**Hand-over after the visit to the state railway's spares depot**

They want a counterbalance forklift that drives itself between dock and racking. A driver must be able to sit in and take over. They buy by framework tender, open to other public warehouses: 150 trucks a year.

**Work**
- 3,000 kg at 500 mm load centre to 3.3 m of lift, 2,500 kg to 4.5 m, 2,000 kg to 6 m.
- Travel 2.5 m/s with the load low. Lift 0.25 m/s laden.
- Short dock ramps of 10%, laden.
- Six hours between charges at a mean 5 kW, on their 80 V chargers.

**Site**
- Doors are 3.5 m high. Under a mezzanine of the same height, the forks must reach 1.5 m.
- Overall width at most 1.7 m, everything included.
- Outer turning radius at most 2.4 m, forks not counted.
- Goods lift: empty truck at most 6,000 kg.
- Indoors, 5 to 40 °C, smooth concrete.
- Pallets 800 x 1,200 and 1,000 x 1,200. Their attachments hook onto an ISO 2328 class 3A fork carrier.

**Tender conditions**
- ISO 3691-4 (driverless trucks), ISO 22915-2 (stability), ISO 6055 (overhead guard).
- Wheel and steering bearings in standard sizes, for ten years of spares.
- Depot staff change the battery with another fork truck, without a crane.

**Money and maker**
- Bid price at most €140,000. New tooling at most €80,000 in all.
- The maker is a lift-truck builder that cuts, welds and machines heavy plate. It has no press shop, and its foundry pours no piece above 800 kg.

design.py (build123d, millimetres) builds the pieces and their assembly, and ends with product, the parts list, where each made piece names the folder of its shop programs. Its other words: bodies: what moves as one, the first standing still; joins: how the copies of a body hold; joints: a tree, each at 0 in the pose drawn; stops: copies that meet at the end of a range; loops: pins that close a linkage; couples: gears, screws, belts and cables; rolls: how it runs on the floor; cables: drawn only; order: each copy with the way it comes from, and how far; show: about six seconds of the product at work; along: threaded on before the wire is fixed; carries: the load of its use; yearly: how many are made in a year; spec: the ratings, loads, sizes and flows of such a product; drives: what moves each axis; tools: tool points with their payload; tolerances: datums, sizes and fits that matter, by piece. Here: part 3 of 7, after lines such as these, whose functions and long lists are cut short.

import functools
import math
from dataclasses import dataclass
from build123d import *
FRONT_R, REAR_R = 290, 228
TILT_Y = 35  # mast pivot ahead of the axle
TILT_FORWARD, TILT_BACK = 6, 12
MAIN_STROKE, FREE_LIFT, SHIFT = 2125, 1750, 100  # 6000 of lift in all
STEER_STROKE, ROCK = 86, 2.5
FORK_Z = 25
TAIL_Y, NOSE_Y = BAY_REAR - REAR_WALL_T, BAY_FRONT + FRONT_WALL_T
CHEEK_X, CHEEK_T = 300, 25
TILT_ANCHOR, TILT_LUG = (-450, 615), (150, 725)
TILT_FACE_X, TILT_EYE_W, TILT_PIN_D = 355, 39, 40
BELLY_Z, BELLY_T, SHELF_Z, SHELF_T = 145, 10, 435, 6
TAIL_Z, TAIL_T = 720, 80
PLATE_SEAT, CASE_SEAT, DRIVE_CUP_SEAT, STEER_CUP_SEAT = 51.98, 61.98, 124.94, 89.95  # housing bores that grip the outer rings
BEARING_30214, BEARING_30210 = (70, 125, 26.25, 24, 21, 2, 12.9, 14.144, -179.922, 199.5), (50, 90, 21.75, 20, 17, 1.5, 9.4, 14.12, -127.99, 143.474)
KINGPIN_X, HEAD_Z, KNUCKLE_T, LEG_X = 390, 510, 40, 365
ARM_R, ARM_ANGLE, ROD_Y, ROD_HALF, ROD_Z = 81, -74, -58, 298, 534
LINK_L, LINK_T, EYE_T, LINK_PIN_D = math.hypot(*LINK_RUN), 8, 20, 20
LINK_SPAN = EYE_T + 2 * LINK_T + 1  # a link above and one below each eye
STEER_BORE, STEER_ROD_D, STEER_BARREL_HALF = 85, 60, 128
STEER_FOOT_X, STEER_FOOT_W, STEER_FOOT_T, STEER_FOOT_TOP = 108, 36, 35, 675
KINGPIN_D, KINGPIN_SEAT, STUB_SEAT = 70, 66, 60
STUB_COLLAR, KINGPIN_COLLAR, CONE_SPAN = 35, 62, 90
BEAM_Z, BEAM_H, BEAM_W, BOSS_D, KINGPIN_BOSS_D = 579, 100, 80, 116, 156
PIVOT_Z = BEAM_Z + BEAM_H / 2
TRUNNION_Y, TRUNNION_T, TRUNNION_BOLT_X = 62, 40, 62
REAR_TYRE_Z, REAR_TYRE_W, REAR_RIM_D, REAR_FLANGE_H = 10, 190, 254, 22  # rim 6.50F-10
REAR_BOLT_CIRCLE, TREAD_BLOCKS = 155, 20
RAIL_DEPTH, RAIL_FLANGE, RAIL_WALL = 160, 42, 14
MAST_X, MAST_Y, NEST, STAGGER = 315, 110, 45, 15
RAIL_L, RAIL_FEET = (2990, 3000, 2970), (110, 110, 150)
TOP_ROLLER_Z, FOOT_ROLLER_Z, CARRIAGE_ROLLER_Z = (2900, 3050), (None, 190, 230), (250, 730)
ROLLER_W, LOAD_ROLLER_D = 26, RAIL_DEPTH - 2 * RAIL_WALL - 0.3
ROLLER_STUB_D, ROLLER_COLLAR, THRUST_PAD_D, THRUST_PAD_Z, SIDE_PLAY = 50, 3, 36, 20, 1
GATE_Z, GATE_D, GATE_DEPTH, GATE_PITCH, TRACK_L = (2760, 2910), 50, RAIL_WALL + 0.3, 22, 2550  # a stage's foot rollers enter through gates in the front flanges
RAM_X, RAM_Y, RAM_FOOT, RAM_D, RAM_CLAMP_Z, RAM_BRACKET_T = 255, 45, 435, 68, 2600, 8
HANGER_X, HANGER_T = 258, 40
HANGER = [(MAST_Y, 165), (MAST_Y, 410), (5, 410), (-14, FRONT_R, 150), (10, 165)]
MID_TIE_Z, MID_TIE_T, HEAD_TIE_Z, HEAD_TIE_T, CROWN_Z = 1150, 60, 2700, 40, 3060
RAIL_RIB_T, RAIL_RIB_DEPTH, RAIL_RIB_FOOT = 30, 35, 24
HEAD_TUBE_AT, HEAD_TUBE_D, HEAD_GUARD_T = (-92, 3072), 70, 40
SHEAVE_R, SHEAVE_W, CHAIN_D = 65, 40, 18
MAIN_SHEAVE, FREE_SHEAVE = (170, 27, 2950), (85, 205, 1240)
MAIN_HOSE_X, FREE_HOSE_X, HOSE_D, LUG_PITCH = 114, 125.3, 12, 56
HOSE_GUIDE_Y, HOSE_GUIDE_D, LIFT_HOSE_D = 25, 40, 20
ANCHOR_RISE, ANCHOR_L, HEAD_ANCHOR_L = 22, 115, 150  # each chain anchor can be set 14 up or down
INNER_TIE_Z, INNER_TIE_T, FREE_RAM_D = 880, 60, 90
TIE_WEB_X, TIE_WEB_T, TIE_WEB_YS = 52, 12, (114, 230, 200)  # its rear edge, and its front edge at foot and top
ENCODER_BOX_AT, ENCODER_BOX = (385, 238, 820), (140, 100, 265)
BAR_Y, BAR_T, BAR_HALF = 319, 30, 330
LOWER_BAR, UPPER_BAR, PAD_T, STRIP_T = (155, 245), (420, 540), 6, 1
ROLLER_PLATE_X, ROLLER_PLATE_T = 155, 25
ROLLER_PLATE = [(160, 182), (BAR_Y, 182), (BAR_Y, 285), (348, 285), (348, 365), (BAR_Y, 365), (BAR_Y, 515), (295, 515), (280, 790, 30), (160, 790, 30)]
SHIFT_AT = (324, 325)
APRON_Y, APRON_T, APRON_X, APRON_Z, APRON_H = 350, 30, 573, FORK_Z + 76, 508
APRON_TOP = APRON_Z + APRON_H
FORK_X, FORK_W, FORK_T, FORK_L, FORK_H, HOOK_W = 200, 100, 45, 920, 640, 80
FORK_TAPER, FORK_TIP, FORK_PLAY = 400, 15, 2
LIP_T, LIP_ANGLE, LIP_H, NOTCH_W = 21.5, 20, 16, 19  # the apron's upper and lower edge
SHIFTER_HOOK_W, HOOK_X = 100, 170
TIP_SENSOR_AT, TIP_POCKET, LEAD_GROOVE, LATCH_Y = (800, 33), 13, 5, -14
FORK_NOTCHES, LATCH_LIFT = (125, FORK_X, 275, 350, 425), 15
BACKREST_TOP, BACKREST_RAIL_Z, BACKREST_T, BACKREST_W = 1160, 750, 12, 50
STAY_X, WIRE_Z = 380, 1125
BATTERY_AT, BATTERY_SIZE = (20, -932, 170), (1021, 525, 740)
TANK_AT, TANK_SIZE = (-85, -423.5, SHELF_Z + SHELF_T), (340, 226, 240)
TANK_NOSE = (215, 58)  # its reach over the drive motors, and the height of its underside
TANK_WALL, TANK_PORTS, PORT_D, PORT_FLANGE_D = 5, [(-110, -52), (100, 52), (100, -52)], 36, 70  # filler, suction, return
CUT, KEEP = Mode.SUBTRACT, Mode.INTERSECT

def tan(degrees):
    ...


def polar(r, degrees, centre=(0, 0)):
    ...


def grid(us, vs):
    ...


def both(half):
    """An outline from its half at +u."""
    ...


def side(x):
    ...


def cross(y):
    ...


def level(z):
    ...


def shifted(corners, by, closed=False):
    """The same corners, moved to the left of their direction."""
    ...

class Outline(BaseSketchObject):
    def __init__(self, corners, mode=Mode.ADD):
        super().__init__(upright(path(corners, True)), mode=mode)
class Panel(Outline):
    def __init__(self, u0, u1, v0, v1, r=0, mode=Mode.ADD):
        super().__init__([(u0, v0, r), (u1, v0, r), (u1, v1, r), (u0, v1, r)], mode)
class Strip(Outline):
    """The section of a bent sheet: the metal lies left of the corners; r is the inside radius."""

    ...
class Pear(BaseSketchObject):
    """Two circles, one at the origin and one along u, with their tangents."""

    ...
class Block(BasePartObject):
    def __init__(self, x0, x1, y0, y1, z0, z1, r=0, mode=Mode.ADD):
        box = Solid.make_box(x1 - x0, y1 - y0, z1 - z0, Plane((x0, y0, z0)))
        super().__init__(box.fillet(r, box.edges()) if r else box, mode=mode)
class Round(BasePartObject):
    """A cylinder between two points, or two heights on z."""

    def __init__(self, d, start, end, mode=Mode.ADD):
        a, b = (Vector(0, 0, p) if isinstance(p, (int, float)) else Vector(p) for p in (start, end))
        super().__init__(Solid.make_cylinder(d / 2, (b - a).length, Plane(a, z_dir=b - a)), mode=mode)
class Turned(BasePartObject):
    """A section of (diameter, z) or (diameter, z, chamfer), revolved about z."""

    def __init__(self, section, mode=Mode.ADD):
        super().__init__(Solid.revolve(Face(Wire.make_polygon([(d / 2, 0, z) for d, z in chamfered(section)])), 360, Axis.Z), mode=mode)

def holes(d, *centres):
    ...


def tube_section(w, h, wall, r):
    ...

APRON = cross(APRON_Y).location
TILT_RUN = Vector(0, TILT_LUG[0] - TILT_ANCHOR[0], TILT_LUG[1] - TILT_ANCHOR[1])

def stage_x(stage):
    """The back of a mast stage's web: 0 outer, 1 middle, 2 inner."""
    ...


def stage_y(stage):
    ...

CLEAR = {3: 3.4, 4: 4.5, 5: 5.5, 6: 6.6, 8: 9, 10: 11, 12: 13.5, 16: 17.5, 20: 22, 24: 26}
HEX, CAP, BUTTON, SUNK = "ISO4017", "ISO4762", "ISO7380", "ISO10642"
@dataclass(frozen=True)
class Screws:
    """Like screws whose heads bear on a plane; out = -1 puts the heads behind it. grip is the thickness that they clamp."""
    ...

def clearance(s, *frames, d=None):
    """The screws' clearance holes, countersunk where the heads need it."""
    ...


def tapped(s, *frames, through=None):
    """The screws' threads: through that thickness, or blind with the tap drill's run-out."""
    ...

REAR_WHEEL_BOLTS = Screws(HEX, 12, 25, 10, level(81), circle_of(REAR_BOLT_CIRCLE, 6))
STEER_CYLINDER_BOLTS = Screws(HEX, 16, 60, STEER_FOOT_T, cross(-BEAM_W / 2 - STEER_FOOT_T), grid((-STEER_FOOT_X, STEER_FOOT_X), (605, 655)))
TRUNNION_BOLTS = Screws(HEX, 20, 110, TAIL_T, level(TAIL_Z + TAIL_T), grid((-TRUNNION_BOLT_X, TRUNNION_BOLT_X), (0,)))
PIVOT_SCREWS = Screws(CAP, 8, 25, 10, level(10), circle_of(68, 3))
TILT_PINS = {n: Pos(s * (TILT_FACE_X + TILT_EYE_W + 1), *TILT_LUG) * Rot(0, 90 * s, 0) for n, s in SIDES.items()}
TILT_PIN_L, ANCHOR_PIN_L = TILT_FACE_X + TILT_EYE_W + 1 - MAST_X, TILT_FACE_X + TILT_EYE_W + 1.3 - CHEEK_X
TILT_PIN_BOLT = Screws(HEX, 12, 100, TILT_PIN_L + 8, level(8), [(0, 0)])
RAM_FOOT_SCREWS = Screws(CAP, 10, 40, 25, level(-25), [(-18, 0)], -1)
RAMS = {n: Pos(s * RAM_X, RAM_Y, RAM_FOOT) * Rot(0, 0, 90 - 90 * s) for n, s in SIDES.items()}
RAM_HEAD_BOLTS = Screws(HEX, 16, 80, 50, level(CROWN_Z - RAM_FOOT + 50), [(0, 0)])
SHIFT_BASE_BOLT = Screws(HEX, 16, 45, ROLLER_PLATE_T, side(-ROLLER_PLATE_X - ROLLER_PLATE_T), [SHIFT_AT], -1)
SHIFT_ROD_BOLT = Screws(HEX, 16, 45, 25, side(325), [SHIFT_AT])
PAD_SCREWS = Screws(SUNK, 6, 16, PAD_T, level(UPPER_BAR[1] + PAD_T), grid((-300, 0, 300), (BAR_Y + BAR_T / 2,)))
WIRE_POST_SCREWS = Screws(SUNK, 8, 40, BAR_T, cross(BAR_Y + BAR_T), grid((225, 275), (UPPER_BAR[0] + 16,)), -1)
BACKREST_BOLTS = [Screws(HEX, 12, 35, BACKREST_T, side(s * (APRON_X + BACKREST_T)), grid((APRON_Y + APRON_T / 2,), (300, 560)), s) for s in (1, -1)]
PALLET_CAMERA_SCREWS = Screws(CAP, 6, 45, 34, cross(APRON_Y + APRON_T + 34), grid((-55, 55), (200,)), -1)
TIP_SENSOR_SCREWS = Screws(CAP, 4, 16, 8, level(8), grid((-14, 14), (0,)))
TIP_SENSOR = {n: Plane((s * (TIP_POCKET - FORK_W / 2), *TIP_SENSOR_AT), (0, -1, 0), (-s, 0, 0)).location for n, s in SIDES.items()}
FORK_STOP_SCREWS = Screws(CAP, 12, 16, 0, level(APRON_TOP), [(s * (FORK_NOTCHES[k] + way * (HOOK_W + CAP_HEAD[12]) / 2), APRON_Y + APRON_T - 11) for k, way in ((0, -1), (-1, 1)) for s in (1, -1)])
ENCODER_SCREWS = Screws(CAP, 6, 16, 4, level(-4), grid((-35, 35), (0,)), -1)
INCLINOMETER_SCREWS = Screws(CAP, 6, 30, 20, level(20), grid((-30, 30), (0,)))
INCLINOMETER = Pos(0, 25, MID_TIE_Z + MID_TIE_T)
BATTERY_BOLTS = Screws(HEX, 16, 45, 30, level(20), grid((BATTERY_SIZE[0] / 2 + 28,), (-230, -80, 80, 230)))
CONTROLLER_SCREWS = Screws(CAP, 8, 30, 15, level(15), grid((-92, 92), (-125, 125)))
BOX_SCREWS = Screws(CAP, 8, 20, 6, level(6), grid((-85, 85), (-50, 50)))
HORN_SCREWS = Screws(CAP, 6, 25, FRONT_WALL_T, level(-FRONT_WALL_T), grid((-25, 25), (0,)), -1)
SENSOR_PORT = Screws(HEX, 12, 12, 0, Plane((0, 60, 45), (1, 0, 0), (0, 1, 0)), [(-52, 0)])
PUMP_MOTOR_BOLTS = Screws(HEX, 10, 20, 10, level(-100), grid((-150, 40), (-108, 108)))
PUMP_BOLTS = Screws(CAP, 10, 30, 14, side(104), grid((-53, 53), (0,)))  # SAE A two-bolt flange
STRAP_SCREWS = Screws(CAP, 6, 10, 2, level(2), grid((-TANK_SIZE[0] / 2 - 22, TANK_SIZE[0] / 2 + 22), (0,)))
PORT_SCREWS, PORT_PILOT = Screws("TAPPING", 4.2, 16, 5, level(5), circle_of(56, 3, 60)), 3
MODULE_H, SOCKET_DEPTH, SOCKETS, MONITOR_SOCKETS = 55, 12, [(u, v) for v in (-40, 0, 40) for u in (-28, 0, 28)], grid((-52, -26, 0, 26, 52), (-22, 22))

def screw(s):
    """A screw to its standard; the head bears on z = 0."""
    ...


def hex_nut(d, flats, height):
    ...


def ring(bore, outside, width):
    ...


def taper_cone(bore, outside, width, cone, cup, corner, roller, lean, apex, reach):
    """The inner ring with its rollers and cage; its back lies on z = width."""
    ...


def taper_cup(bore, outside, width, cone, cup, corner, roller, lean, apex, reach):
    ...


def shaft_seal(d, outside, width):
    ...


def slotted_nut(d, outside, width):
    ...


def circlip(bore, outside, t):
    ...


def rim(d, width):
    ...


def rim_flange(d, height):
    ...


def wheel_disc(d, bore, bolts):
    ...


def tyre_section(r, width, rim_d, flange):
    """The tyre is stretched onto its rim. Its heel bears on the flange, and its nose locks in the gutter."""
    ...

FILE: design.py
def make_axle_pivot_pin():
    with BuildPart() as pin:
        end = TRUNNION_Y + TRUNNION_T / 2
        seat = BEAM_W / 2 - 1  # shrunk into the beam
        Turned([(0, -end), (49.94, -end, 1.5), (49.94, -seat - 1), (50.08, -seat), (50.08, seat), (49.94, seat + 1), (49.94, end, 1.5), (0, end)])
    return pin.part


def make_trunnion_block():
    with BuildPart() as block:
        with BuildSketch(Plane.XZ):
            Outline(both([(42, PIVOT_Z - 42, 30), (84, TAIL_Z - 52), (84, TAIL_Z)]))
            holes(55, (0, PIVOT_Z))
        extrude(amount=TRUNNION_T / 2, both=True)
        tapped(TRUNNION_BOLTS)
    return block.part


def make_trunnion_bush():
    return ring(50, 55, TRUNNION_T)


def make_thrust_washer():
    return ring(50.5, 76, 1.8)


def bearing_room(seat, shoulder, width):
    """The bores for a seal and two cups; z = 0 at the inner cone's back."""
    return [(seat, CONE_SPAN + 17, 1), (seat, CONE_SPAN - width), (shoulder, CONE_SPAN - width), (shoulder, width), (seat, width), (seat, -12, 1)]


def make_kingpin_boss():
    with BuildPart() as boss:
        Turned([(KINGPIN_BOSS_D, -12, 1), (KINGPIN_BOSS_D, CONE_SPAN + 17, 1), *bearing_room(DRIVE_CUP_SEAT, 114, BEARING_30214[2])])
    return boss.part


def make_rear_hub():
    with BuildPart() as hub:
        Turned([(BOSS_D, -12, 1), (BOSS_D, 55), (190, 55, 1), (190, 71, 1), (BOSS_D, 71), (BOSS_D, CONE_SPAN + 17, 1), *bearing_room(STEER_CUP_SEAT, 79, BEARING_30210[2])])
        tapped(REAR_WHEEL_BOLTS, through=16)
    return hub.part


MAGNET_SCREW = Screws(HEX, 8, 12, 0, level(CONE_SPAN + 14), [(0, 0)])
KINGPIN_FOOT = -KINGPIN_COLLAR - KNUCKLE_T + 6
KINGPIN = [(0, KINGPIN_FOOT), (KINGPIN_SEAT - 0.04, KINGPIN_FOOT, 2), (KINGPIN_SEAT - 0.04, -KINGPIN_COLLAR), (KINGPIN_D, -KINGPIN_COLLAR), (KINGPIN_D, -14), (100, -14, 0.5), (100, -2, 1.5), (88, -2), (88, 0),
           (70.01, 0), (70.01, CONE_SPAN + 14, 1.5), (0, CONE_SPAN + 14)]


def make_kingpin():
    with BuildPart() as pin:
        Turned(KINGPIN)
        tapped(MAGNET_SCREW)
    return pin.part


def make_stub_axle():
    with BuildPart() as pin:
        foot = -STUB_COLLAR - KNUCKLE_T + 6
        Turned([(0, foot), (STUB_SEAT - 0.04, foot, 2), (STUB_SEAT - 0.04, -STUB_COLLAR), (70, -STUB_COLLAR), (70, 0, 1.5), (50.01, 0), (50.01, CONE_SPAN + 13, 1.2), (0, CONE_SPAN + 13)])
    return pin.part


def make_knuckle_head():
    with BuildPart() as head:
        with BuildSketch():
            Panel(LEG_X - KNUCKLE_T - KINGPIN_X - 10, 54, -54, 54, 20)
            holes(KINGPIN_SEAT, (0, 0))
        extrude(amount=KNUCKLE_T / 2, both=True)
    return head.part


def make_knuckle_leg():
    with BuildPart() as leg:
        with BuildSketch():
            Outline(both([(58, -58, 54), (50, HEAD_Z - KNUCKLE_T - REAR_R)]))
            holes(STUB_SEAT, (0, 0))
        extrude(amount=-KNUCKLE_T)
    return leg.part


def make_steering_arm():
    with BuildPart() as arm:
        with BuildSketch():  # its saddle is welded to the kingpin
            Pear(50, 24, ARM_R)
            Panel(8, 2 * ARM_R, -60, 60, mode=KEEP)
            holes(KINGPIN_D, (0, 0))
            holes(23, (ARM_R, 0))
        extrude(amount=EYE_T / 2, both=True)
    return arm.part


def make_steering_link():
    with BuildPart() as link:
        with BuildSketch():  # bowed to pass the kingpin at full lock
            Outline([(-30, 8, 19), (6, -30, 19), (50, -53, 80), (LINK_L - 6, -30, 19), (LINK_L + 30, 8, 19), (LINK_L - 2, 28, 17), (48, -22, 42), (2, 28, 17)])
            holes(LINK_PIN_D, (0, 0), (LINK_L, 0))
        extrude(amount=LINK_T / 2, both=True)
    return link.part


def make_link_bush():
    return ring(LINK_PIN_D, 23, EYE_T)


def make_link_pin():
    d, groove = LINK_PIN_D - 0.04, -LINK_SPAN - 0.1
    with BuildPart() as pin:
        Turned([(0, groove - 4), (d, groove - 4, 1), (d, groove - 1.3), (19, groove - 1.3), (19, groove), (d, groove), (d, 0), (26, 0), (26, 4, 1), (0, 4)])  # DIN 471 groove
    return pin.part


def make_link_circlip():
    return circlip(19, 23.2, 1.2)


def make_steering_cylinder():
    with BuildPart() as barrel:
        axis = Pos(0, ROD_Y, ROD_Z) * Rot(0, 90, 0)
        with Locations(axis):
            Turned([(0, -STEER_BARREL_HALF), (97, -STEER_BARREL_HALF, 2), (97, STEER_BARREL_HALF, 2), (0, STEER_BARREL_HALF)])
        for s in (1, -1):  # feet and ports
            Block(s * STEER_FOOT_X - STEER_FOOT_W / 2, s * STEER_FOOT_X + STEER_FOOT_W / 2, -BEAM_W / 2 - STEER_FOOT_T, -BEAM_W / 2, ROD_Z + 22, STEER_FOOT_TOP)
            Round(24, (s * 75, ROD_Y, ROD_Z), (s * 75, ROD_Y, ROD_Z - 60))
        with Locations(axis):
            Round(STEER_BORE, -STEER_STROKE - 15, STEER_STROKE + 15, CUT)
            Round(STEER_ROD_D + 0.1, -STEER_BARREL_HALF, STEER_BARREL_HALF, CUT)
        clearance(STEER_CYLINDER_BOLTS)
    return barrel.part


def make_steering_rod():
    shoulder = STEER_BARREL_HALF + STEER_STROKE + 2
    with BuildPart() as rod:
        Round(STEER_ROD_D, (-shoulder, 0, 0), (shoulder, 0, 0))
        Round(STEER_BORE - 0.1, (-15, 0, 0), (15, 0, 0))
        with BuildSketch():
            for s in (1, -1):  # bushed eyes
                with Locations((s * (shoulder - 10), 0)):
                    Pear(28, 20, ROD_HALF - shoulder + 10, 90 - 90 * s)
                holes(LINK_PIN_D, (s * ROD_HALF, 0))
        extrude(amount=EYE_T / 2, both=True)
    return rod.part


def make_axle_bearing_cone():
    return taper_cone(*BEARING_30210)


def make_axle_bearing_cup():
    return taper_cup(*BEARING_30210)


def make_axle_seal():
    return shaft_seal(70, 90, 10)


def make_axle_nut():
    return slotted_nut(50, 70, 11)


def grease_cap(d):
    with BuildPart() as cap:
        Turned([(d - 10, -8), (d + 0.08, -8, 1), (d + 0.08, 0), (d + 6, 0), (d + 6, 14, 6), (0, 14), (0, 6), (d - 10, 6)])
    return cap.part


def make_grease_cap():
    return grease_cap(BEARING_30210[1])


def make_kingpin_cap():
    return grease_cap(BEARING_30214[1])


def make_steering_angle_encoder():
    with BuildPart() as sensor:
        Turned([(118, -8), (125.14, -8, 1), (125.14, 0), (131, 0), (131, 18, 3), (0, 18), (0, 4), (30, 4), (30, -2), (118, -2)])
        Round(14, (58, 0, 9), (80, 0, 9))
    return sensor.part


def make_rear_rim():
    return rim(REAR_RIM_D, REAR_TYRE_W)


def make_rear_rim_flange():
    return rim_flange(REAR_RIM_D, REAR_FLANGE_H)


def make_rear_wheel_disc():
    return wheel_disc(REAR_RIM_D, BOSS_D, REAR_WHEEL_BOLTS)


def make_rear_tyre():
    step = math.pi * REAR_R / TREAD_BLOCKS
    with BuildPart() as groove:
        with BuildSketch(side(REAR_R - 22)):
            Outline([(-8, 100), (-4, 26), (-step - 3, -13), (-step + 3, -19), (0, 17), (step - 3, -19), (step + 3, -13), (4, 26), (8, 100)])
        extrude(amount=26)
    with BuildPart() as tyre:
        with BuildSketch(Plane.XZ):
            Outline(tyre_section(REAR_R, REAR_TYRE_W, REAR_RIM_D, REAR_FLANGE_H))
        revolve(axis=Axis.Z)
        for row in (0, 1):
            with Locations(*[Pos(0, 0, REAR_TYRE_W / 2) * Rot(0, 0, 360 * (k + row / 2 + 0.25) / TREAD_BLOCKS) * Rot(180 * row, 0, 0) for k in range(TREAD_BLOCKS)]):
                add(groove.part if row else groove.part.split(level(27), Keep.TOP).moved(Pos(0, 0, -4)), mode=CUT)
    return tyre.part


# ---- Mast
def stub_seats(t, *places):
    with Locations(*places):
        Round(ROLLER_STUB_D, -t, 0, CUT)


def gate_cuts(stage):
    """A row of overlapping holes through the flange, as (x, z); their cusps are level with the web."""
    x = -RAIL_WALL - math.sqrt(GATE_D ** 2 - GATE_PITCH ** 2) / 2 + 0.5
    return [(x, GATE_Z[stage] - RAIL_FEET[stage] + (k - 2.5) * GATE_PITCH) for k in range(6)]


def rail(stage):
    """A channel with its back on x = 0, standing on z = 0."""
    with BuildPart() as channel:
        with BuildSketch():
            Panel(-RAIL_FLANGE, 0, -RAIL_DEPTH / 2, RAIL_DEPTH / 2)
            Panel(-RAIL_FLANGE, -RAIL_WALL, RAIL_WALL - RAIL_DEPTH / 2, RAIL_DEPTH / 2 - RAIL_WALL, mode=CUT)
        extrude(amount=RAIL_L[stage])
        own = rail_place(stage, 1).inverse()
        if stage < 2:
            stub_seats(RAIL_WALL, own * top_roller_place(stage, 1))
            for x, z in gate_cuts(stage):
                with Locations(Plane((x, RAIL_DEPTH / 2, z), (-1, 0, 0), (0, -1, 0))):
                    Turned([(0, -1), (GATE_D, -1), (GATE_D, GATE_DEPTH), (GATE_D - 10, GATE_DEPTH + 3), (0, GATE_DEPTH + 3)], CUT)
        if stage > 0:
            stub_seats(RAIL_WALL, own * foot_roller_place(stage, 1))
        else:
            tapped(TILT_PIN_BOLT, own * TILT_PINS["right"], through=RAIL_WALL)
    return channel.part


def rail_place(stage, s):
    return Pos(s * stage_x(stage), stage_y(stage) + RAIL_DEPTH / 2, RAIL_FEET[stage]) * Rot(0, 0, 90 - 90 * s)


def top_roller_place(stage, s):
    return Pos(s * (stage_x(stage) - RAIL_WALL), stage_y(stage) + RAIL_DEPTH / 2, TOP_ROLLER_Z[stage]) * Rot(0, -90 * s, 0)


def foot_roller_place(stage, s):
    return Pos(s * stage_x(stage), stage_y(stage - 1) + RAIL_DEPTH / 2, FOOT_ROLLER_Z[stage]) * Rot(0, 90 * s, 0)


def carriage_roller_place(z, s):
    return Pos(s * (ROLLER_PLATE_X + ROLLER_PLATE_T), stage_y(2) + RAIL_DEPTH / 2, z) * Rot(0, 90 * s, 0)


def make_right_outer_rail():
    return rail(0)


def make_left_outer_rail():
    return mirror(rail(0), Plane.XZ)


def make_right_middle_rail():
    return rail(1)


def make_left_middle_rail():
    return mirror(rail(1), Plane.XZ)


def make_right_inner_rail():
    return rail(2)


def make_left_inner_rail():
    return mirror(rail(2), Plane.XZ)


def make_rail_track():
    with BuildPart() as track:
        with BuildSketch():
            Rectangle(28, RAIL_WALL)
        extrude(amount=-TRACK_L)
    return track.part


def make_roller_stub():
    """Its chamfered foot is welded from behind and dressed flush."""
    d, end = ROLLER_STUB_D, ROLLER_COLLAR + ROLLER_W - 1
    with BuildPart() as stub:
        Turned([(0, -RAIL_WALL), (d - 0.05, -RAIL_WALL, 6), (d - 0.05, 0), (d + 16, 0), (d + 16, ROLLER_COLLAR, 0.5), (d + 0.02, ROLLER_COLLAR), (d + 0.02, end, 1),
                (THRUST_PAD_D, end, 0.5), (THRUST_PAD_D, THRUST_PAD_Z), (0, THRUST_PAD_Z)])
    return stub.part


def make_thrust_pad():
    """It sits in a stub's end and takes the side thrust on the facing web."""
    d, face = THRUST_PAD_D + 0.05, NEST - RAIL_WALL - SIDE_PLAY / 2
    with BuildPart() as pad:
        Turned([(0, THRUST_PAD_Z), (d, THRUST_PAD_Z, 1), (d, face, 1), (0, face)])
    return pad.part


def roller(d):
    low, high = ROLLER_COLLAR, ROLLER_COLLAR + ROLLER_W
    with BuildPart() as part:
        Turned([(ROLLER_STUB_D, low, 1), (d, low, 2), (d, high, 3), (ROLLER_STUB_D, high, 1)])
    return part.part


def make_load_roller():
    return roller(LOAD_ROLLER_D)


def make_head_roller():
    return roller(RAIL_DEPTH - 2 * (RAIL_WALL + STAGGER) - 0.3)


def make_mast_hanger():
    with BuildPart() as hanger:
        with BuildSketch(Plane.YZ):
            Outline(HANGER)
            holes(50, (TILT_Y, FRONT_R))
            holes(PIVOT_SCREWS.d, *[(TILT_Y + u, FRONT_R + v) for u, v in PIVOT_SCREWS.centres])
        extrude(amount=HANGER_T)
    return hanger.part


def make_rail_rib():
    """It backs an outer rail from hanger to middle tie, against the tilt cylinder's pull and twist; its foot passes the ram's shelf."""
    low, foot, back = HANGER[1][1], MAST_Y - RAIL_RIB_FOOT, MAST_Y - RAIL_RIB_DEPTH
    with BuildPart() as rib:
        with BuildSketch(Plane.YZ):
            Outline([(MAST_Y, low), (MAST_Y, MID_TIE_Z), (back, MID_TIE_Z), (back, RAM_FOOT + 45), (foot, RAM_FOOT + 5, 30), (foot, low)])
        extrude(amount=RAIL_RIB_T / 2, both=True)
    return rib.part


def make_mast_pivot_pin():
    with BuildPart() as pin:
        Turned([(0, -66), (49.95, -66, 1.5), (49.95, 0), (86, 0), (86, 10, 1), (0, 10)])
        clearance(PIVOT_SCREWS)
    return pin.part


def make_mast_pivot_bush():
    return ring(50, 55, CHEEK_T)


def make_outer_foot_tie():
    with BuildPart() as tie:
        with BuildSketch(Plane.YZ):
            Rectangle(40, 60)
        extrude(amount=HANGER_X, both=True)
    return tie.part


def make_ram_shelf():
    with BuildPart() as shelf:
        with BuildSketch():
            Panel(-40, HANGER_X + HANGER_T - RAM_X, -40, 40, 8)
        extrude(amount=-RAM_FOOT_SCREWS.grip)
        clearance(RAM_FOOT_SCREWS)
    return shelf.part


def outer_tie(rear, half, notch):
    """The outline shared by the outer mast's ties. The lift cylinders are laid into open seats, and stand 4 clear of them."""
    Outline([*rear, *both([(half, MAST_Y), (stage_x(1) + 4, MAST_Y), (stage_x(1) + 4, RAM_Y), *notch])])
    for s in (1, -1):
        with Locations(polar(60, 90 + 30 * s, (s * RAM_X, RAM_Y))):
            SlotCenterToCenter(120, RAM_D + 8, 90 + 30 * s, mode=CUT)


def make_outer_middle_tie():
    with BuildPart() as tie:
        with BuildSketch(level(MID_TIE_Z)):
            outer_tie([(-MAST_X - 15, -26, 30), (MAST_X + 15, -26, 30)], MAST_X + 15, [(200, 55)])
            holes(HOSE_GUIDE_D, *grid((-MAIN_HOSE_X, MAIN_HOSE_X), (HOSE_GUIDE_Y,)))  # these keep the hoses off the cowl at full back tilt
        extrude(amount=MID_TIE_T)
        tapped(INCLINOMETER_SCREWS, INCLINOMETER)
    return tie.part


def make_outer_head_tie():
    with BuildPart() as tie:
        with BuildSketch(level(HEAD_TIE_Z)):
            outer_tie([(15 - MAST_X, 0, 20), (-205, -85, 40), (-60, -130, 60), (MAST_X - 15, -130, 10)], MAST_X - 15, [(200, RAM_Y), (200, -10, 10), (142, -10, 10), (142, -60, 10)])
            holes(CLEAR[16], *grid((-MAIN_SHEAVE[0], MAIN_SHEAVE[0]), (MAIN_SHEAVE[1] - SHEAVE_R,)))
        extrude(amount=HEAD_TIE_T)
    return tie.part


def head_plate(rear):
    with BuildPart() as plate:
        with BuildSketch(Plane.YZ):
            Outline([(MAST_Y, HEAD_TIE_Z - 8), (MAST_Y, 2940), (-45, 3025), (-45, 3116, 42), (-136, 3116, 42), *rear])
            holes(16, (-100, 2760))
        extrude(amount=15)
    return plate.part


def make_right_head_plate():
    return head_plate([(-136, HEAD_TIE_Z - 8, 10)])


def make_left_head_plate():
    return head_plate([(-136, 3040, 30), (-100, 3005, 20), (-100, 2900, 60), (30, HEAD_TIE_Z - 8)])


def make_head_rib():
    """It hangs the left end of the head tie from the head tube."""
    y, z = HEAD_TUBE_AT
    with BuildPart() as rib:
        with BuildSketch(Plane.YZ):
            Outline([(-15, HEAD_TIE_Z + HEAD_TIE_T), (-15, 2790, 60), (y + 30, 2900, 100), (y + 30, z), (y - 30, z), (y - 30, 2860, 150), (-68, HEAD_TIE_Z + HEAD_TIE_T)])
            holes(HEAD_TUBE_D, HEAD_TUBE_AT)
        extrude(amount=12)
    return rib.part


def make_head_brace():
    with BuildPart() as brace:
        with BuildSketch(Plane.XZ):
            Panel(0, 20, -6, 6)
        extrude(amount=110, both=True)
    return brace.part


U_BOLT_R = RAM_D / 2 + 4


def make_ram_bracket():
    reach = MAST_Y - RAM_Y
    with BuildPart() as bracket:
        with BuildSketch(Plane.YZ):
            Outline([(reach, -14), (reach, 80), (reach - 10, 80), (reach - 35, 14, 10), (-52, 14, 6), (-52, -14, 6)])
            holes(CLEAR[8] + 1, (-U_BOLT_R, 0), (U_BOLT_R, 0))
        extrude(amount=RAM_BRACKET_T)
    return bracket.part


def make_ram_clamp():
    with BuildPart() as bolt:
        with BuildLine():
            bow = CenterArc((0, 0), U_BOLT_R, 90, 180)
            for end in (bow @ 0, bow @ 1):
                Line(end, end + (58, 0))
        with BuildSketch(side(58)):
            with Locations((U_BOLT_R, 0)):
                Circle(4)
        sweep()
    return bolt.part


def make_ram_clamp_nut():
    return hex_nut(8, 13, 8)


def make_head_tube():
    with BuildPart() as tube:
        with BuildSketch(Plane.YZ):
            Circle(HEAD_TUBE_D / 2)
            Circle(HEAD_TUBE_D / 2 - 6, mode=CUT)
        extrude(amount=MAST_X - 15, both=True)
    return tube.part


def make_head_guard_plate():
    with BuildPart() as plate:
        with BuildSketch(Plane.YZ):
            Panel(35, 298, 2948, 3125, 8)
        extrude(amount=HEAD_GUARD_T)
    return plate.part


def make_tilt_lug():
    with BuildPart() as lug:
        with BuildSketch(Plane.YZ):
            Panel(-50, 105, -70, 70, 45)
            holes(TILT_PIN_D, (0, 0))
        extrude(amount=TILT_FACE_X - MAST_X)
    return lug.part


TILT_PIN = [(0, -TILT_PIN_L), (TILT_PIN_D - 0.05, -TILT_PIN_L, 1), (TILT_PIN_D - 0.05, 0), (54, 0), (54, 8, 1), (0, 8)]


def make_tilt_pin():
    """It stands in the lug's full depth; its bolt clamps it to the rail."""
    with BuildPart() as pin:
        Turned(TILT_PIN)
        clearance(TILT_PIN_BOLT)
    return pin.part


def make_anchor_pin():
    return sheave_pin(ANCHOR_PIN_L)


def tilt_length(degrees):
    """The tilt cylinder's length from pin to pin, with the mast so far back."""
    arm = Vector(TILT_LUG[0] - TILT_Y, TILT_LUG[1] - FRONT_R).rotate(Axis.Z, degrees)
    return (arm + Vector(TILT_Y, FRONT_R) - Vector(*TILT_ANCHOR)).length


TILT_IN, TILT_OUT = tilt_length(0) - tilt_length(TILT_BACK), tilt_length(-TILT_FORWARD) - tilt_length(0)

def cylinder_eye(z):
    Round(72, (-TILT_EYE_W / 2, 0, z), (TILT_EYE_W / 2, 0, z))
    Round(TILT_PIN_D, (-TILT_EYE_W / 2, 0, z), (TILT_EYE_W / 2, 0, z), CUT)


def make_tilt_cylinder():
    with BuildPart() as barrel:
        Turned([(0, 28), (36, 28), (36, 85), (90, 85, 4), (90, 365, 4), (35.1, 365), (35.1, 255 + TILT_OUT), (80, 255 + TILT_OUT), (80, 205 - TILT_IN), (0, 205 - TILT_IN)])
        cylinder_eye(0)
        Block(-25, 25, 41, 75, 95, 150)  # load-holding valve, with ports on both sides
    return barrel.part


def make_tilt_rod():
    with BuildPart() as rod:
        end = TILT_RUN.length
        Turned([(0, 205), (79.9, 205), (79.9, 255), (35, 255), (35, end - 90), (38, end - 90), (38, end - 28), (0, end - 28)])
        cylinder_eye(end)
    return rod.part


def lift_barrel(outside, bore, rod, length, stroke):
    Turned([(0, 0), (outside, 0, 2), (outside, length, 2), (rod + 0.1, length), (rod + 0.1, 70 + stroke), (bore, 70 + stroke), (bore, 30), (0, 30)])


def make_main_lift_cylinder():
    with BuildPart() as barrel:
        lift_barrel(RAM_D, 56, 45, HEAD_TIE_Z + 50 - RAM_FOOT, MAIN_STROKE)
        tapped(RAM_FOOT_SCREWS)
    return barrel.part


def make_main_lift_rod():
    with BuildPart() as rod:
        Turned([(0, 30), (55.9, 30), (55.9, 70), (45, 70), (45, CROWN_Z - RAM_FOOT, 1), (0, CROWN_Z - RAM_FOOT)])
        tapped(RAM_HEAD_BOLTS)
    return rod.part


FREE_RAM = Pos(0, FREE_SHEAVE[1], RAIL_FEET[2] + INNER_TIE_T)
FREE_RAM_L = FREE_SHEAVE[2] - FREE_RAM.position.Z
FREE_RAM_SCREW = Screws(CAP, 12, 75, INNER_TIE_T, level(-INNER_TIE_T), [(0, 28)], -1)


def make_free_lift_cylinder():
    with BuildPart() as barrel:
        lift_barrel(FREE_RAM_D, 80, 56, FREE_RAM_L - 48, (FREE_LIFT + FORK_Z) / 2)
        tapped(FREE_RAM_SCREW)
    return barrel.part


def make_free_lift_rod():
    with BuildPart() as rod:
        low, half = 30 + FORK_Z / 2, FREE_SHEAVE[0] - SHEAVE_W / 2 - 0.3
        Turned([(0, low), (79.9, low), (79.9, low + 40), (56, low + 40), (56, FREE_RAM_L), (0, FREE_RAM_L)])
        Round(66, (-half, 0, FREE_RAM_L), (half, 0, FREE_RAM_L))
        Round(39.95, (-half, 0, FREE_RAM_L), (half, 0, FREE_RAM_L), CUT)
    return rod.part


def sheave_pin(length):
    """A headed 40 mm pin with a DIN 471 groove at that length."""
    with BuildPart() as pin:
        Turned([(0, -5), (50, -5, 1), (50, 0), (39.95, 0), (39.95, length), (37.5, length), (37.5, length + 1.85), (39.95, length + 1.85), (39.95, length + 6, 1), (0, length + 6)])
    return pin.part


CROSSHEAD_L, SHEAVE_PIN_L = 2 * FREE_HOSE_X + SHEAVE_W + 0.6, 2 * LUG_PITCH + 15.4


def make_crosshead_pin():
    return sheave_pin(CROSSHEAD_L)


def make_sheave_pin():
    return sheave_pin(SHEAVE_PIN_L)


def make_sheave_circlip():
    return circlip(37.5, 49, 1.75)


def make_chain_sheave():
    with BuildPart() as sheave:
        tread, half = 2 * SHEAVE_R - CHAIN_D, SHEAVE_W / 2
        Turned([(44, -half, 1), (tread + 22, -half, 1), (tread + 22, -16), (tread, -16), (tread, 16), (tread + 22, 16), (tread + 22, half, 1), (44, half, 1)])
    return sheave.part


def make_hose_sheave():
    with BuildPart() as sheave:
        tread, half = 2 * SHEAVE_R - HOSE_D, SHEAVE_W / 2
        Turned([(40.15, -half, 1), (tread + 28, -half, 1), (tread + 28, -15), (tread, -15), (tread, 15), (tread + 28, 15), (tread + 28, half, 1), (40.15, half, 1)])
    return sheave.part


def make_sheave_bush():
    return ring(40, 44, SHEAVE_W)


def chain_anchor(length):
    with BuildPart() as anchor:
        Turned([(0, -length), (16, -length, 1), (16, 0), (0, 0)])
        Block(-15.5, 15.5, -11, 11, 0, 40)
    return anchor.part


def make_chain_anchor():
    return chain_anchor(ANCHOR_L)


def make_head_anchor():
    return chain_anchor(HEAD_ANCHOR_L)


def make_anchor_jam_nut():
    return hex_nut(16, 24, 8)


def make_anchor_nut():
    return hex_nut(16, 24, 16)


def make_middle_foot_tie():
    with BuildPart() as tie:
        with BuildSketch(Plane.YZ):
            Rectangle(30, RAIL_FEET[2] - RAIL_FEET[1])
        extrude(amount=stage_x(1) - RAIL_FLANGE, both=True)
    return tie.part


def make_middle_crown():
    with BuildPart() as crown:
        with BuildSketch(level(CROWN_Z)):
            Outline(both([(290, -40, 25), (290, 100), (stage_x(1), 104), (stage_x(1), stage_y(1)), (stage_x(2) + 4, stage_y(1)), (stage_x(2) + 4, 102), (206, 102), (194, 66)]))
        extrude(amount=RAM_HEAD_BOLTS.grip)
        clearance(RAM_HEAD_BOLTS, *RAMS.values())
    return crown.part


def make_sheave_lug():
    with BuildPart() as lug:
        with BuildSketch(Plane.YZ):
            Outline(both([(38, -40, 36), (38, CROWN_Z - MAIN_SHEAVE[2])]))
            holes(40.3, (0, 0))
        extrude(amount=7.5, both=True)
    return lug.part


def inner_tie(reach, ears=()):
    """A tie behind the inner rails that reaches forward between the carriage's plates."""
    Outline(both([*ears, (stage_x(2), 108), (stage_x(2), stage_y(2)), *reach]))


def make_inner_foot_tie():
    with BuildPart() as tie:
        with BuildSketch():
            inner_tie([(180, stage_y(2)), (180, 154), (146, 154), (130, 235), (58, 235), (50, 256)], [(140, 108), (148, 70), (190, 70), (198, 108)])
            holes(CLEAR[16], *grid((-MAIN_SHEAVE[0], MAIN_SHEAVE[0]), (MAIN_SHEAVE[1] + SHEAVE_R,)))
        extrude(amount=INNER_TIE_T)
        clearance(FREE_RAM_SCREW, Pos(0, FREE_SHEAVE[1], INNER_TIE_T))
    return tie.part


def make_inner_middle_tie():
    with BuildPart() as tie:
        with BuildSketch():
            inner_tie([(180, stage_y(2)), (180, 154), (150, 154), (150, FREE_SHEAVE[1], 30)])
            holes(FREE_RAM_D + 1, (0, FREE_SHEAVE[1]))
            holes(CLEAR[16], *grid((-FREE_SHEAVE[0], FREE_SHEAVE[0]), (FREE_SHEAVE[1] - SHEAVE_R,)))
            holes(32, *grid((-FREE_HOSE_X, FREE_HOSE_X), (FREE_SHEAVE[1] - SHEAVE_R,)))
        extrude(amount=INNER_TIE_T)
    return tie.part


def make_inner_tie_web():
    """On each side of the free ram, it hangs the ram's seat from the tie that anchors the chains."""
    low, (rear, toe, top) = RAIL_FEET[2] + INNER_TIE_T, TIE_WEB_YS
    with BuildPart() as web:
        with BuildSketch(Plane.YZ):
            Outline([(rear, low), (toe, low), (top, INNER_TIE_Z), (rear, INNER_TIE_Z)])
        extrude(amount=TIE_WEB_T)
    return web.part


def make_inner_head_tie():
    with BuildPart() as tie:
        with BuildSketch(Plane.YZ):
            Rectangle(25, 60)
        extrude(amount=stage_x(2) - 10, both=True)
    return tie.part


def make_carriage_stop():
    with BuildPart() as stop:
        with BuildSketch():
            Rectangle(25, 60)
        extrude(amount=40)
    return stop.part


def make_encoder_box():
    with BuildPart() as box:
        with BuildSketch():
            tube_section(*ENCODER_BOX[:2], 3, 6)
        extrude(amount=ENCODER_BOX[2])
    return box.part


def make_encoder_box_floor():
    with BuildPart() as floor:
        with BuildSketch():
            RectangleRounded(ENCODER_BOX[0] - 2, ENCODER_BOX[1] - 2, 6)
            holes(20, (0, 0))
        extrude(amount=-4)
        clearance(ENCODER_SCREWS)
    return floor.part


def make_lift_height_encoder():
    with BuildPart() as encoder:
        Block(-55, 55, -42, 42, 0, 150, 5)
        Round(24, 145, 215)
        tapped(ENCODER_SCREWS)
    return encoder.part


def make_tilt_encoder():
    with BuildPart() as sensor:
        Block(-40, 40, -22, 22, 0, 20)
        clearance(INCLINOMETER_SCREWS)
    return sensor.part


# ---- Carriage, side shifter and forks
def roller_plate(s):
    with BuildPart() as plate:
        with BuildSketch(side(s * ROLLER_PLATE_X)):
            Outline(ROLLER_PLATE)
            holes(30 if s > 0 else CLEAR[16], SHIFT_AT)
            if s > 0:  # the shift rod is laid in from the front
                Panel(SHIFT_AT[0], 380, SHIFT_AT[1] - 15, SHIFT_AT[1] + 15, mode=CUT)
        extrude(amount=s * ROLLER_PLATE_T)
        stub_seats(ROLLER_PLATE_T, *[carriage_roller_place(z, s) for z in CARRIAGE_ROLLER_Z])
    return plate.part


def make_right_roller_plate():
    return roller_plate(1)


def make_left_roller_plate():
    return roller_plate(-1)


def make_lower_carriage_bar():
    with BuildPart() as bar:
        with BuildSketch(Plane.YZ):
            Panel(BAR_Y, BAR_Y + BAR_T, *LOWER_BAR)
        extrude(amount=BAR_HALF, both=True)
    return bar.part


def make_upper_carriage_bar():
    with BuildPart() as bar:
        with BuildSketch(Plane.YZ):
            Panel(BAR_Y, BAR_Y + BAR_T, *UPPER_BAR)
        extrude(amount=BAR_HALF, both=True)
        tapped(PAD_SCREWS)
        clearance(WIRE_POST_SCREWS)
    return bar.part


def make_chain_lug():
    with BuildPart() as lug:
        with BuildSketch():
            Outline(both([(19, -18, 8), (36, BAR_Y - FREE_SHEAVE[1] - SHEAVE_R)]))
            holes(CLEAR[16], (0, 0))
        extrude(amount=-40)
    return lug.part


def make_slide_pad():
    with BuildPart() as pad:
        with BuildSketch(level(UPPER_BAR[1])):
            Panel(-BAR_HALF, BAR_HALF, BAR_Y + 1, BAR_Y + BAR_T - 1, 3)
        extrude(amount=PAD_T)
        clearance(PAD_SCREWS)
    return pad.part


def wear_strip(y, low, high):
    with BuildPart() as strip:
        Block(-BAR_HALF, BAR_HALF, y, y + STRIP_T, low, high)
    return strip.part


def make_upper_wear_strip():
    return wear_strip(BAR_Y - STRIP_T, UPPER_BAR[1] - 20, UPPER_BAR[1])


def make_lower_wear_strip():
    return wear_strip(BAR_Y + BAR_T, LOWER_BAR[0], LOWER_BAR[0] + 40)


def make_shifter_hook():
    """It reaches back from the apron over a carriage bar and down behind it, and bears at z = 0."""
    gap = APRON_Y - BAR_Y + STRIP_T + 0.5
    with BuildPart() as hook:
        with BuildSketch(Plane.YZ):
            Outline([(0, 0), (0, 34), (-gap - 16, 34, 8), (-gap - 16, -24), (-gap, -24), (-gap, 0)])
            holes(8, (4 - gap, 0))  # relief for the bar's edge
        extrude(amount=SHIFTER_HOOK_W / 2, both=True)
    return hook.part


def make_fork_latch():
    with BuildPart() as latch:
        Turned([(15.7, 0), (20, 0), (20, 36), (26, 36), (26, 46), (10.1, 46), (10.1, 15 + LATCH_LIFT), (15.7, 15 + LATCH_LIFT)])
    return latch.part


def make_fork_latch_pin():
    with BuildPart() as pin:
        Turned([(0, -12), (15.6, -12, 1), (15.6, 15), (10, 15), (10, 46), (14, 46), (14, 52), (28, 56), (28, 70, 4), (0, 70)])
    return pin.part


LIPS = [(APRON_TOP, -1, APRON_X - 80), (APRON_Z, 1, APRON_X)]  # height, the way that the flank runs, half length


def make_fork_apron():
    """It lies on its front face; y is the height on the truck."""
    own = APRON.inverse()
    with BuildPart() as apron:
        with BuildSketch():
            Outline(both([(55, APRON_Z + 42), (55, APRON_Z), (APRON_X, APRON_Z, 15), (APRON_X, BACKREST_RAIL_Z - 2), (APRON_X - 62, BACKREST_RAIL_Z - 2), (APRON_X - 62, APRON_TOP, 10)]))
            Panel(-300, 420, 270, 450, 20, CUT)
            Panel(-NOTCH_W / 2, NOTCH_W / 2, APRON_TOP - LIP_H, APRON_TOP, mode=CUT)  # locates attachments
            for x in FORK_NOTCHES:
                for s in (1, -1):
                    Panel(s * x - NOTCH_W / 2, s * x + NOTCH_W / 2, APRON_TOP - LIP_H, APRON_TOP, mode=CUT)
        extrude(amount=-APRON_T)
        for height, way, half in LIPS:
            with BuildSketch(Plane.YZ):
                Outline([(height, 0), (height, LIP_T - APRON_T), (height + way * (APRON_T - LIP_T) / tan(LIP_ANGLE), 0)])
            extrude(amount=half, both=True, mode=CUT)
        for screws in (PALLET_CAMERA_SCREWS, FORK_STOP_SCREWS, *BACKREST_BOLTS):
            tapped(screws, own)
    return apron.part


def make_shifter_lug():
    with BuildPart() as lug:
        with BuildSketch(SHIFT_ROD_BOLT.plane):
            Outline([(APRON_Y + APRON_T - 4, 270), (APRON_Y + APRON_T - 4, 450), (APRON_Y + 2, 450), (APRON_Y + 2, 410), (304, 350), (304, 300), (APRON_Y - 16, 270)])
        extrude(amount=-SHIFT_ROD_BOLT.grip)
        clearance(SHIFT_ROD_BOLT)
    return lug.part


def make_shift_cylinder():
    with BuildPart() as barrel:
        with Locations(Pos(-ROLLER_PLATE_X, *SHIFT_AT) * Rot(0, 90, 0)):
            lift_barrel(60, 50, 25, 300, 2 * SHIFT)
        tapped(SHIFT_BASE_BOLT)
    return barrel.part


def make_shift_rod():
    with BuildPart() as rod:
        with Locations(Pos(-ROLLER_PLATE_X, *SHIFT_AT) * Rot(0, 90, 0)):
            Turned([(0, 30 + SHIFT), (49.9, 30 + SHIFT), (49.9, 70 + SHIFT), (25, 70 + SHIFT), (25, ROLLER_PLATE_X + 300), (0, ROLLER_PLATE_X + 300)])
        tapped(SHIFT_ROD_BOLT)
    return rod.part


def make_fork():
    with BuildPart() as fork:
        tip, (y, z) = FORK_T + FORK_L, TIP_SENSOR_AT
        with BuildSketch(Plane.YZ):
            Outline([(0, FORK_H, 8), (0, 0, 45), (tip - FORK_TAPER, 0), (tip, FORK_T - FORK_TIP, 5), (tip, FORK_T, 5), (FORK_T, FORK_T, 25), (FORK_T, FORK_H, 20)])
        extrude(amount=FORK_W / 2, both=True)
        with BuildSketch(Plane.YZ):  # hooks
            for seat, way in ((APRON_TOP - FORK_Z, 1), (APRON_Z - FORK_Z - FORK_PLAY, -1)):
                back, jaw = 27 + 9 * way, -LIP_T - 0.5
                Outline([(u, seat + way * v, *r) for u, v, *r in [(0, 0), (0, back), (-46, back, 8), (-46, -LIP_H), (jaw - LIP_H * tan(LIP_ANGLE), -LIP_H), (jaw, 0)]])
        extrude(amount=HOOK_W / 2, both=True)
        Round(20, (0, LATCH_Y, APRON_TOP - FORK_Z), (0, LATCH_Y, FORK_H), CUT)
        for s in (1, -1):  # either flank takes the tip sensor, and its lead in a groove along the neutral fibre
            with BuildSketch(side(s * FORK_W / 2)):
                Strip([(20, 300), (20, 20), (tip - FORK_TAPER, 20), (y - 20, z - LEAD_GROOVE / 2)], LEAD_GROOVE, 30)
            extrude(amount=-s * LEAD_GROOVE, mode=CUT)
            with BuildSketch(side(s * FORK_W / 2)):
                Panel(y - 23, y + 23, z - 7.5, z + 7.5, 3)
                Panel(y, tip + 1, z + 1, z + 7)  # it looks ahead through this slot
            extrude(amount=-s * TIP_POCKET, mode=CUT)
        tapped(TIP_SENSOR_SCREWS, *TIP_SENSOR.values())
    return fork.part


def make_fork_tip_sensor():
    with BuildPart() as sensor:
        Block(-21, 21, -6, 6, 0, TIP_SENSOR_SCREWS.grip)
        clearance(TIP_SENSOR_SCREWS)
    return sensor.part


def make_pallet_camera():
    with BuildPart() as camera:
        face = APRON_Y + APRON_T
        Block(-65, 65, face, face + 34, 175, 225, 4)
        for x in (-25, 25):
            Round(22, (x, face + 32, 200), (x, face + 34, 200), CUT)
        clearance(PALLET_CAMERA_SCREWS)
    return camera.part


BACKREST_HOOP = both([(APRON_X + BACKREST_T, 250), (APRON_X + BACKREST_T, BACKREST_TOP)])
BACKREST_BEND = 94


def make_backrest_hoop():
    with BuildPart() as hoop:
        with BuildSketch(cross(APRON_Y)):
            Strip(BACKREST_HOOP, BACKREST_T, BACKREST_BEND)
        extrude(amount=-BACKREST_W)
        for bolts in BACKREST_BOLTS:
            clearance(bolts)
    return hoop.part


def make_backrest_rail():
    with BuildPart() as bar:
        with BuildSketch(Plane.YZ):
            Panel(0, BACKREST_W, 0, 10)
        extrude(amount=APRON_X, both=True)
    return bar.part


def make_backrest_upright():
    with BuildPart() as bar:
        with BuildSketch():
            Rectangle(8, 45)
        extrude(amount=BACKREST_TOP - BACKREST_T - BACKREST_RAIL_Z - 10)
    return bar.part


def make_backrest_stay():
    with BuildPart() as bar:
        with BuildSketch():
            Panel(-30, 30, -10, 0)
        extrude(amount=-500)  # the fork hooks pass under it
    return bar.part


def make_wire_post():
    x, low = ENCODER_BOX_AT[0], UPPER_BAR[0]
    with BuildPart() as post:
        with BuildSketch(cross(BAR_Y)):
            Outline([(205, low, 8), (x + 15, low, 30), (x + 15, WIRE_Z), (x - 15, WIRE_Z), (x - 15, low + 60, 20), (205, low + 60, 8)])
        extrude(amount=15)
        tapped(WIRE_POST_SCREWS, through=15)
    return post.part


def make_wire_arm():
    x, y, _ = ENCODER_BOX_AT
    with BuildPart() as arm:
        with BuildSketch():
            Outline([(x - 15, BAR_Y), (x - 15, y - 15, 12), (x + 15, y - 15, 12), (x + 15, BAR_Y)])
            holes(6, (x, y))
        extrude(amount=6)
    return arm.part


# ---- Power and hydraulics
def make_battery():
    with BuildPart() as battery:
        w, l, h = BATTERY_SIZE
        Block(-w / 2, w / 2, -l / 2, l / 2, 0, h - 20)
        Block(-w / 2 + 8, w / 2 - 8, -l / 2 + 8, l / 2 - 8, h - 30, h, 6)
        Block(w / 2, w / 2 + 50, -255, 255, 0, 20)  # locking foot
        Block(-w / 2 - 32, -w / 2 + 10, -220, 220, 0, 20, 4)  # toe
        Block(w / 2, w / 2 + 48, -235, -155, 600, 718, 4)  # power and CAN socket, behind the door
        Block(w / 2, w / 2 + 40, -60, 60, 540, 600, 4)  # charging socket, behind the door
        for y in (-110, 110):  # lifting eyes
            Round(40, (w / 2 - 15, y, h - 70), (w / 2, y, h - 70), CUT)
        clearance(BATTERY_BOLTS)
    return battery.part


def make_motor_controller():
    with BuildPart() as unit:
        Block(-105, 105, -138, 138, 0, 15)
        Block(-100, 100, -110, 110, 10, 85, 8)
        with Locations(*grid((-72, -36, 0, 36, 72), (80,))):  # B+, B-, U, V, W
            Round(18, 80, 100)
        Block(-45, 45, -95, -65, 80, 100)  # keyed signal socket
        clearance(CONTROLLER_SCREWS)
    return unit.part


def footed(w, l, h):
    Block(-97, 97, -62, 62, 0, BOX_SCREWS.grip)
    Block(-w / 2, w / 2, -l / 2, l / 2, 2, h, 3)
    clearance(BOX_SCREWS)


def make_main_contactor():
    with BuildPart() as unit:
        footed(140, 110, 70)
        with Locations((-35, 0)):
            Round(60, 65, 105)
        Block(20, 50, -42, 42, 65, 88)
    return unit.part


def make_fuse_box():
    with BuildPart() as unit:
        footed(140, 110, 60)
    return unit.part


def keyed_sockets(centres, top):
    with Locations(*centres):
        Block(-9, 9, -8, 8, top - SOCKET_DEPTH, top, mode=CUT)


def make_motion_monitor():
    with BuildPart() as unit:
        footed(140, 110, MODULE_H)
        keyed_sockets(MONITOR_SOCKETS, MODULE_H)
    return unit.part


def make_horn():
    with BuildPart() as horn:
        Turned([(0, 0), (70, 0), (70, 22), (92, 28), (92, 44, 4), (60, 44), (50, 38), (0, 38)])
        tapped(HORN_SCREWS)
    return horn.part


def make_converter():
    with BuildPart() as unit:
        footed(140, 120, 50)
        with Locations(*grid(range(-60, 61, 20), (0,))):
            Block(-2, 2, -54, 54, 48, 68)
    return unit.part


def make_valve_block():
    with BuildPart() as unit:
        footed(140, 120, 90)
        with Locations(*grid((-45, 0, 45), (-28, 28))):
            Round(36, 85, 145)
        tapped(SENSOR_PORT)
    return unit.part


def make_load_sensor():
    with BuildPart() as sensor:
        add(screw(SENSOR_PORT))
        Round(17, 5, 45)
    return sensor.part


def make_steering_pump():
    with BuildPart() as unit:
        footed(110, 120, 135)
        Round(76, (-200, 0, 75), (-50, 0, 75))
        Round(76, (50, 0, 75), (160, 0, 75))
    return unit.part


def make_pump_motor():
    with BuildPart() as motor:
        Round(180, (-215, 0, 0), (90, 0, 0))
        Block(-170, 60, -120, 120, -110, -100)
        Block(-140, 30, -50, 50, -102, -70)
        Block(-10, 70, -35, 35, 80, 102)  # terminal board
        Round(82.55, (84, 0, 0), (90, 0, 0), CUT)  # SAE A pilot
        clearance(PUMP_MOTOR_BOLTS)
        tapped(PUMP_BOLTS)
    return motor.part


def make_gear_pump():
    with BuildPart() as pump:
        Round(82.5, (84.5, 0, 0), (90, 0, 0))
        Block(90, 104, -66, 66, -45, 45)
        Block(100, 215, -42, 42, -52, 52, 12)
        clearance(PUMP_BOLTS)
    return pump.part


def tank_body(grow=0):
    """28 l, filled with 26; the lift cylinders take 15, which leaves the pipes' mouths 80 under the oil."""
    w, l, h = TANK_SIZE
    nose, step = l / 2 + TANK_NOSE[0], TANK_NOSE[1]
    with BuildPart() as body:
        with BuildSketch(Plane.YZ):
            Outline(shifted([(-l / 2, 0, 25), (l / 2, 0, 25), (l / 2, step, 10), (nose, step, 25), (nose, h, 25), (-l / 2, h, 25)], -grow, True))
        extrude(amount=w / 2 + grow, both=True)
        fillet(body.faces().filter_by(Axis.X).edges(), 20 + grow)
    return body.part


def make_oil_tank():
    with BuildPart() as tank:
        add(tank_body())
        add(tank_body(-TANK_WALL), mode=CUT)
        with Locations(*TANK_PORTS):
            Round(PORT_D, TANK_SIZE[2] - TANK_WALL, TANK_SIZE[2], CUT)
            with Locations(*PORT_SCREWS.centres):
                Round(PORT_PILOT, TANK_SIZE[2] - TANK_WALL, TANK_SIZE[2], CUT)
    return tank.part


def make_tank_strap():
    w, _, h = TANK_SIZE
    with BuildPart() as strap:
        with BuildSketch(Plane.XZ):
            Strip(both([(w / 2 + 36, 0), (w / 2 + 0.2, 0), (w / 2 + 0.2, h)])[::-1], 2, 2)
        extrude(amount=15, both=True)
        clearance(STRAP_SCREWS, d=8)
    return strap.part


def make_tank_pad():
    with BuildPart() as pad:
        Block(-120, 120, TANK_SIZE[1] / 2, TANK_AT[1] - NOSE_Y - SHELF_T, 26, 44)
    return pad.part


def tank_fitting(h, pipe_d, pipe):
    """Its flange, with a gasket, is screwed onto the tank's top."""
    t = PORT_SCREWS.grip
    with BuildPart() as fitting:
        Turned([(0, -pipe), (pipe_d, -pipe, 2), (pipe_d, 0), (PORT_FLANGE_D, 0), (PORT_FLANGE_D, t, 1), (44, t), (44, h, 5), (0, h)])
        clearance(PORT_SCREWS, d=5)
    return fitting.part


def make_port_screw():
    d, length = PORT_SCREWS.d, PORT_SCREWS.length
    with BuildPart() as part:
        Turned([(0, -length), (0.8, -length), (d, 0.8 * d - length), (d, 0), (8, 0), (8, 2), (5.2, 3.5), (0, 3.5)])
    return part.part


def make_oil_filter():
    return tank_fitting(56, 34, TANK_SIZE[2] - 26)


def make_tank_breather():
    return tank_fitting(45, 8, 90)
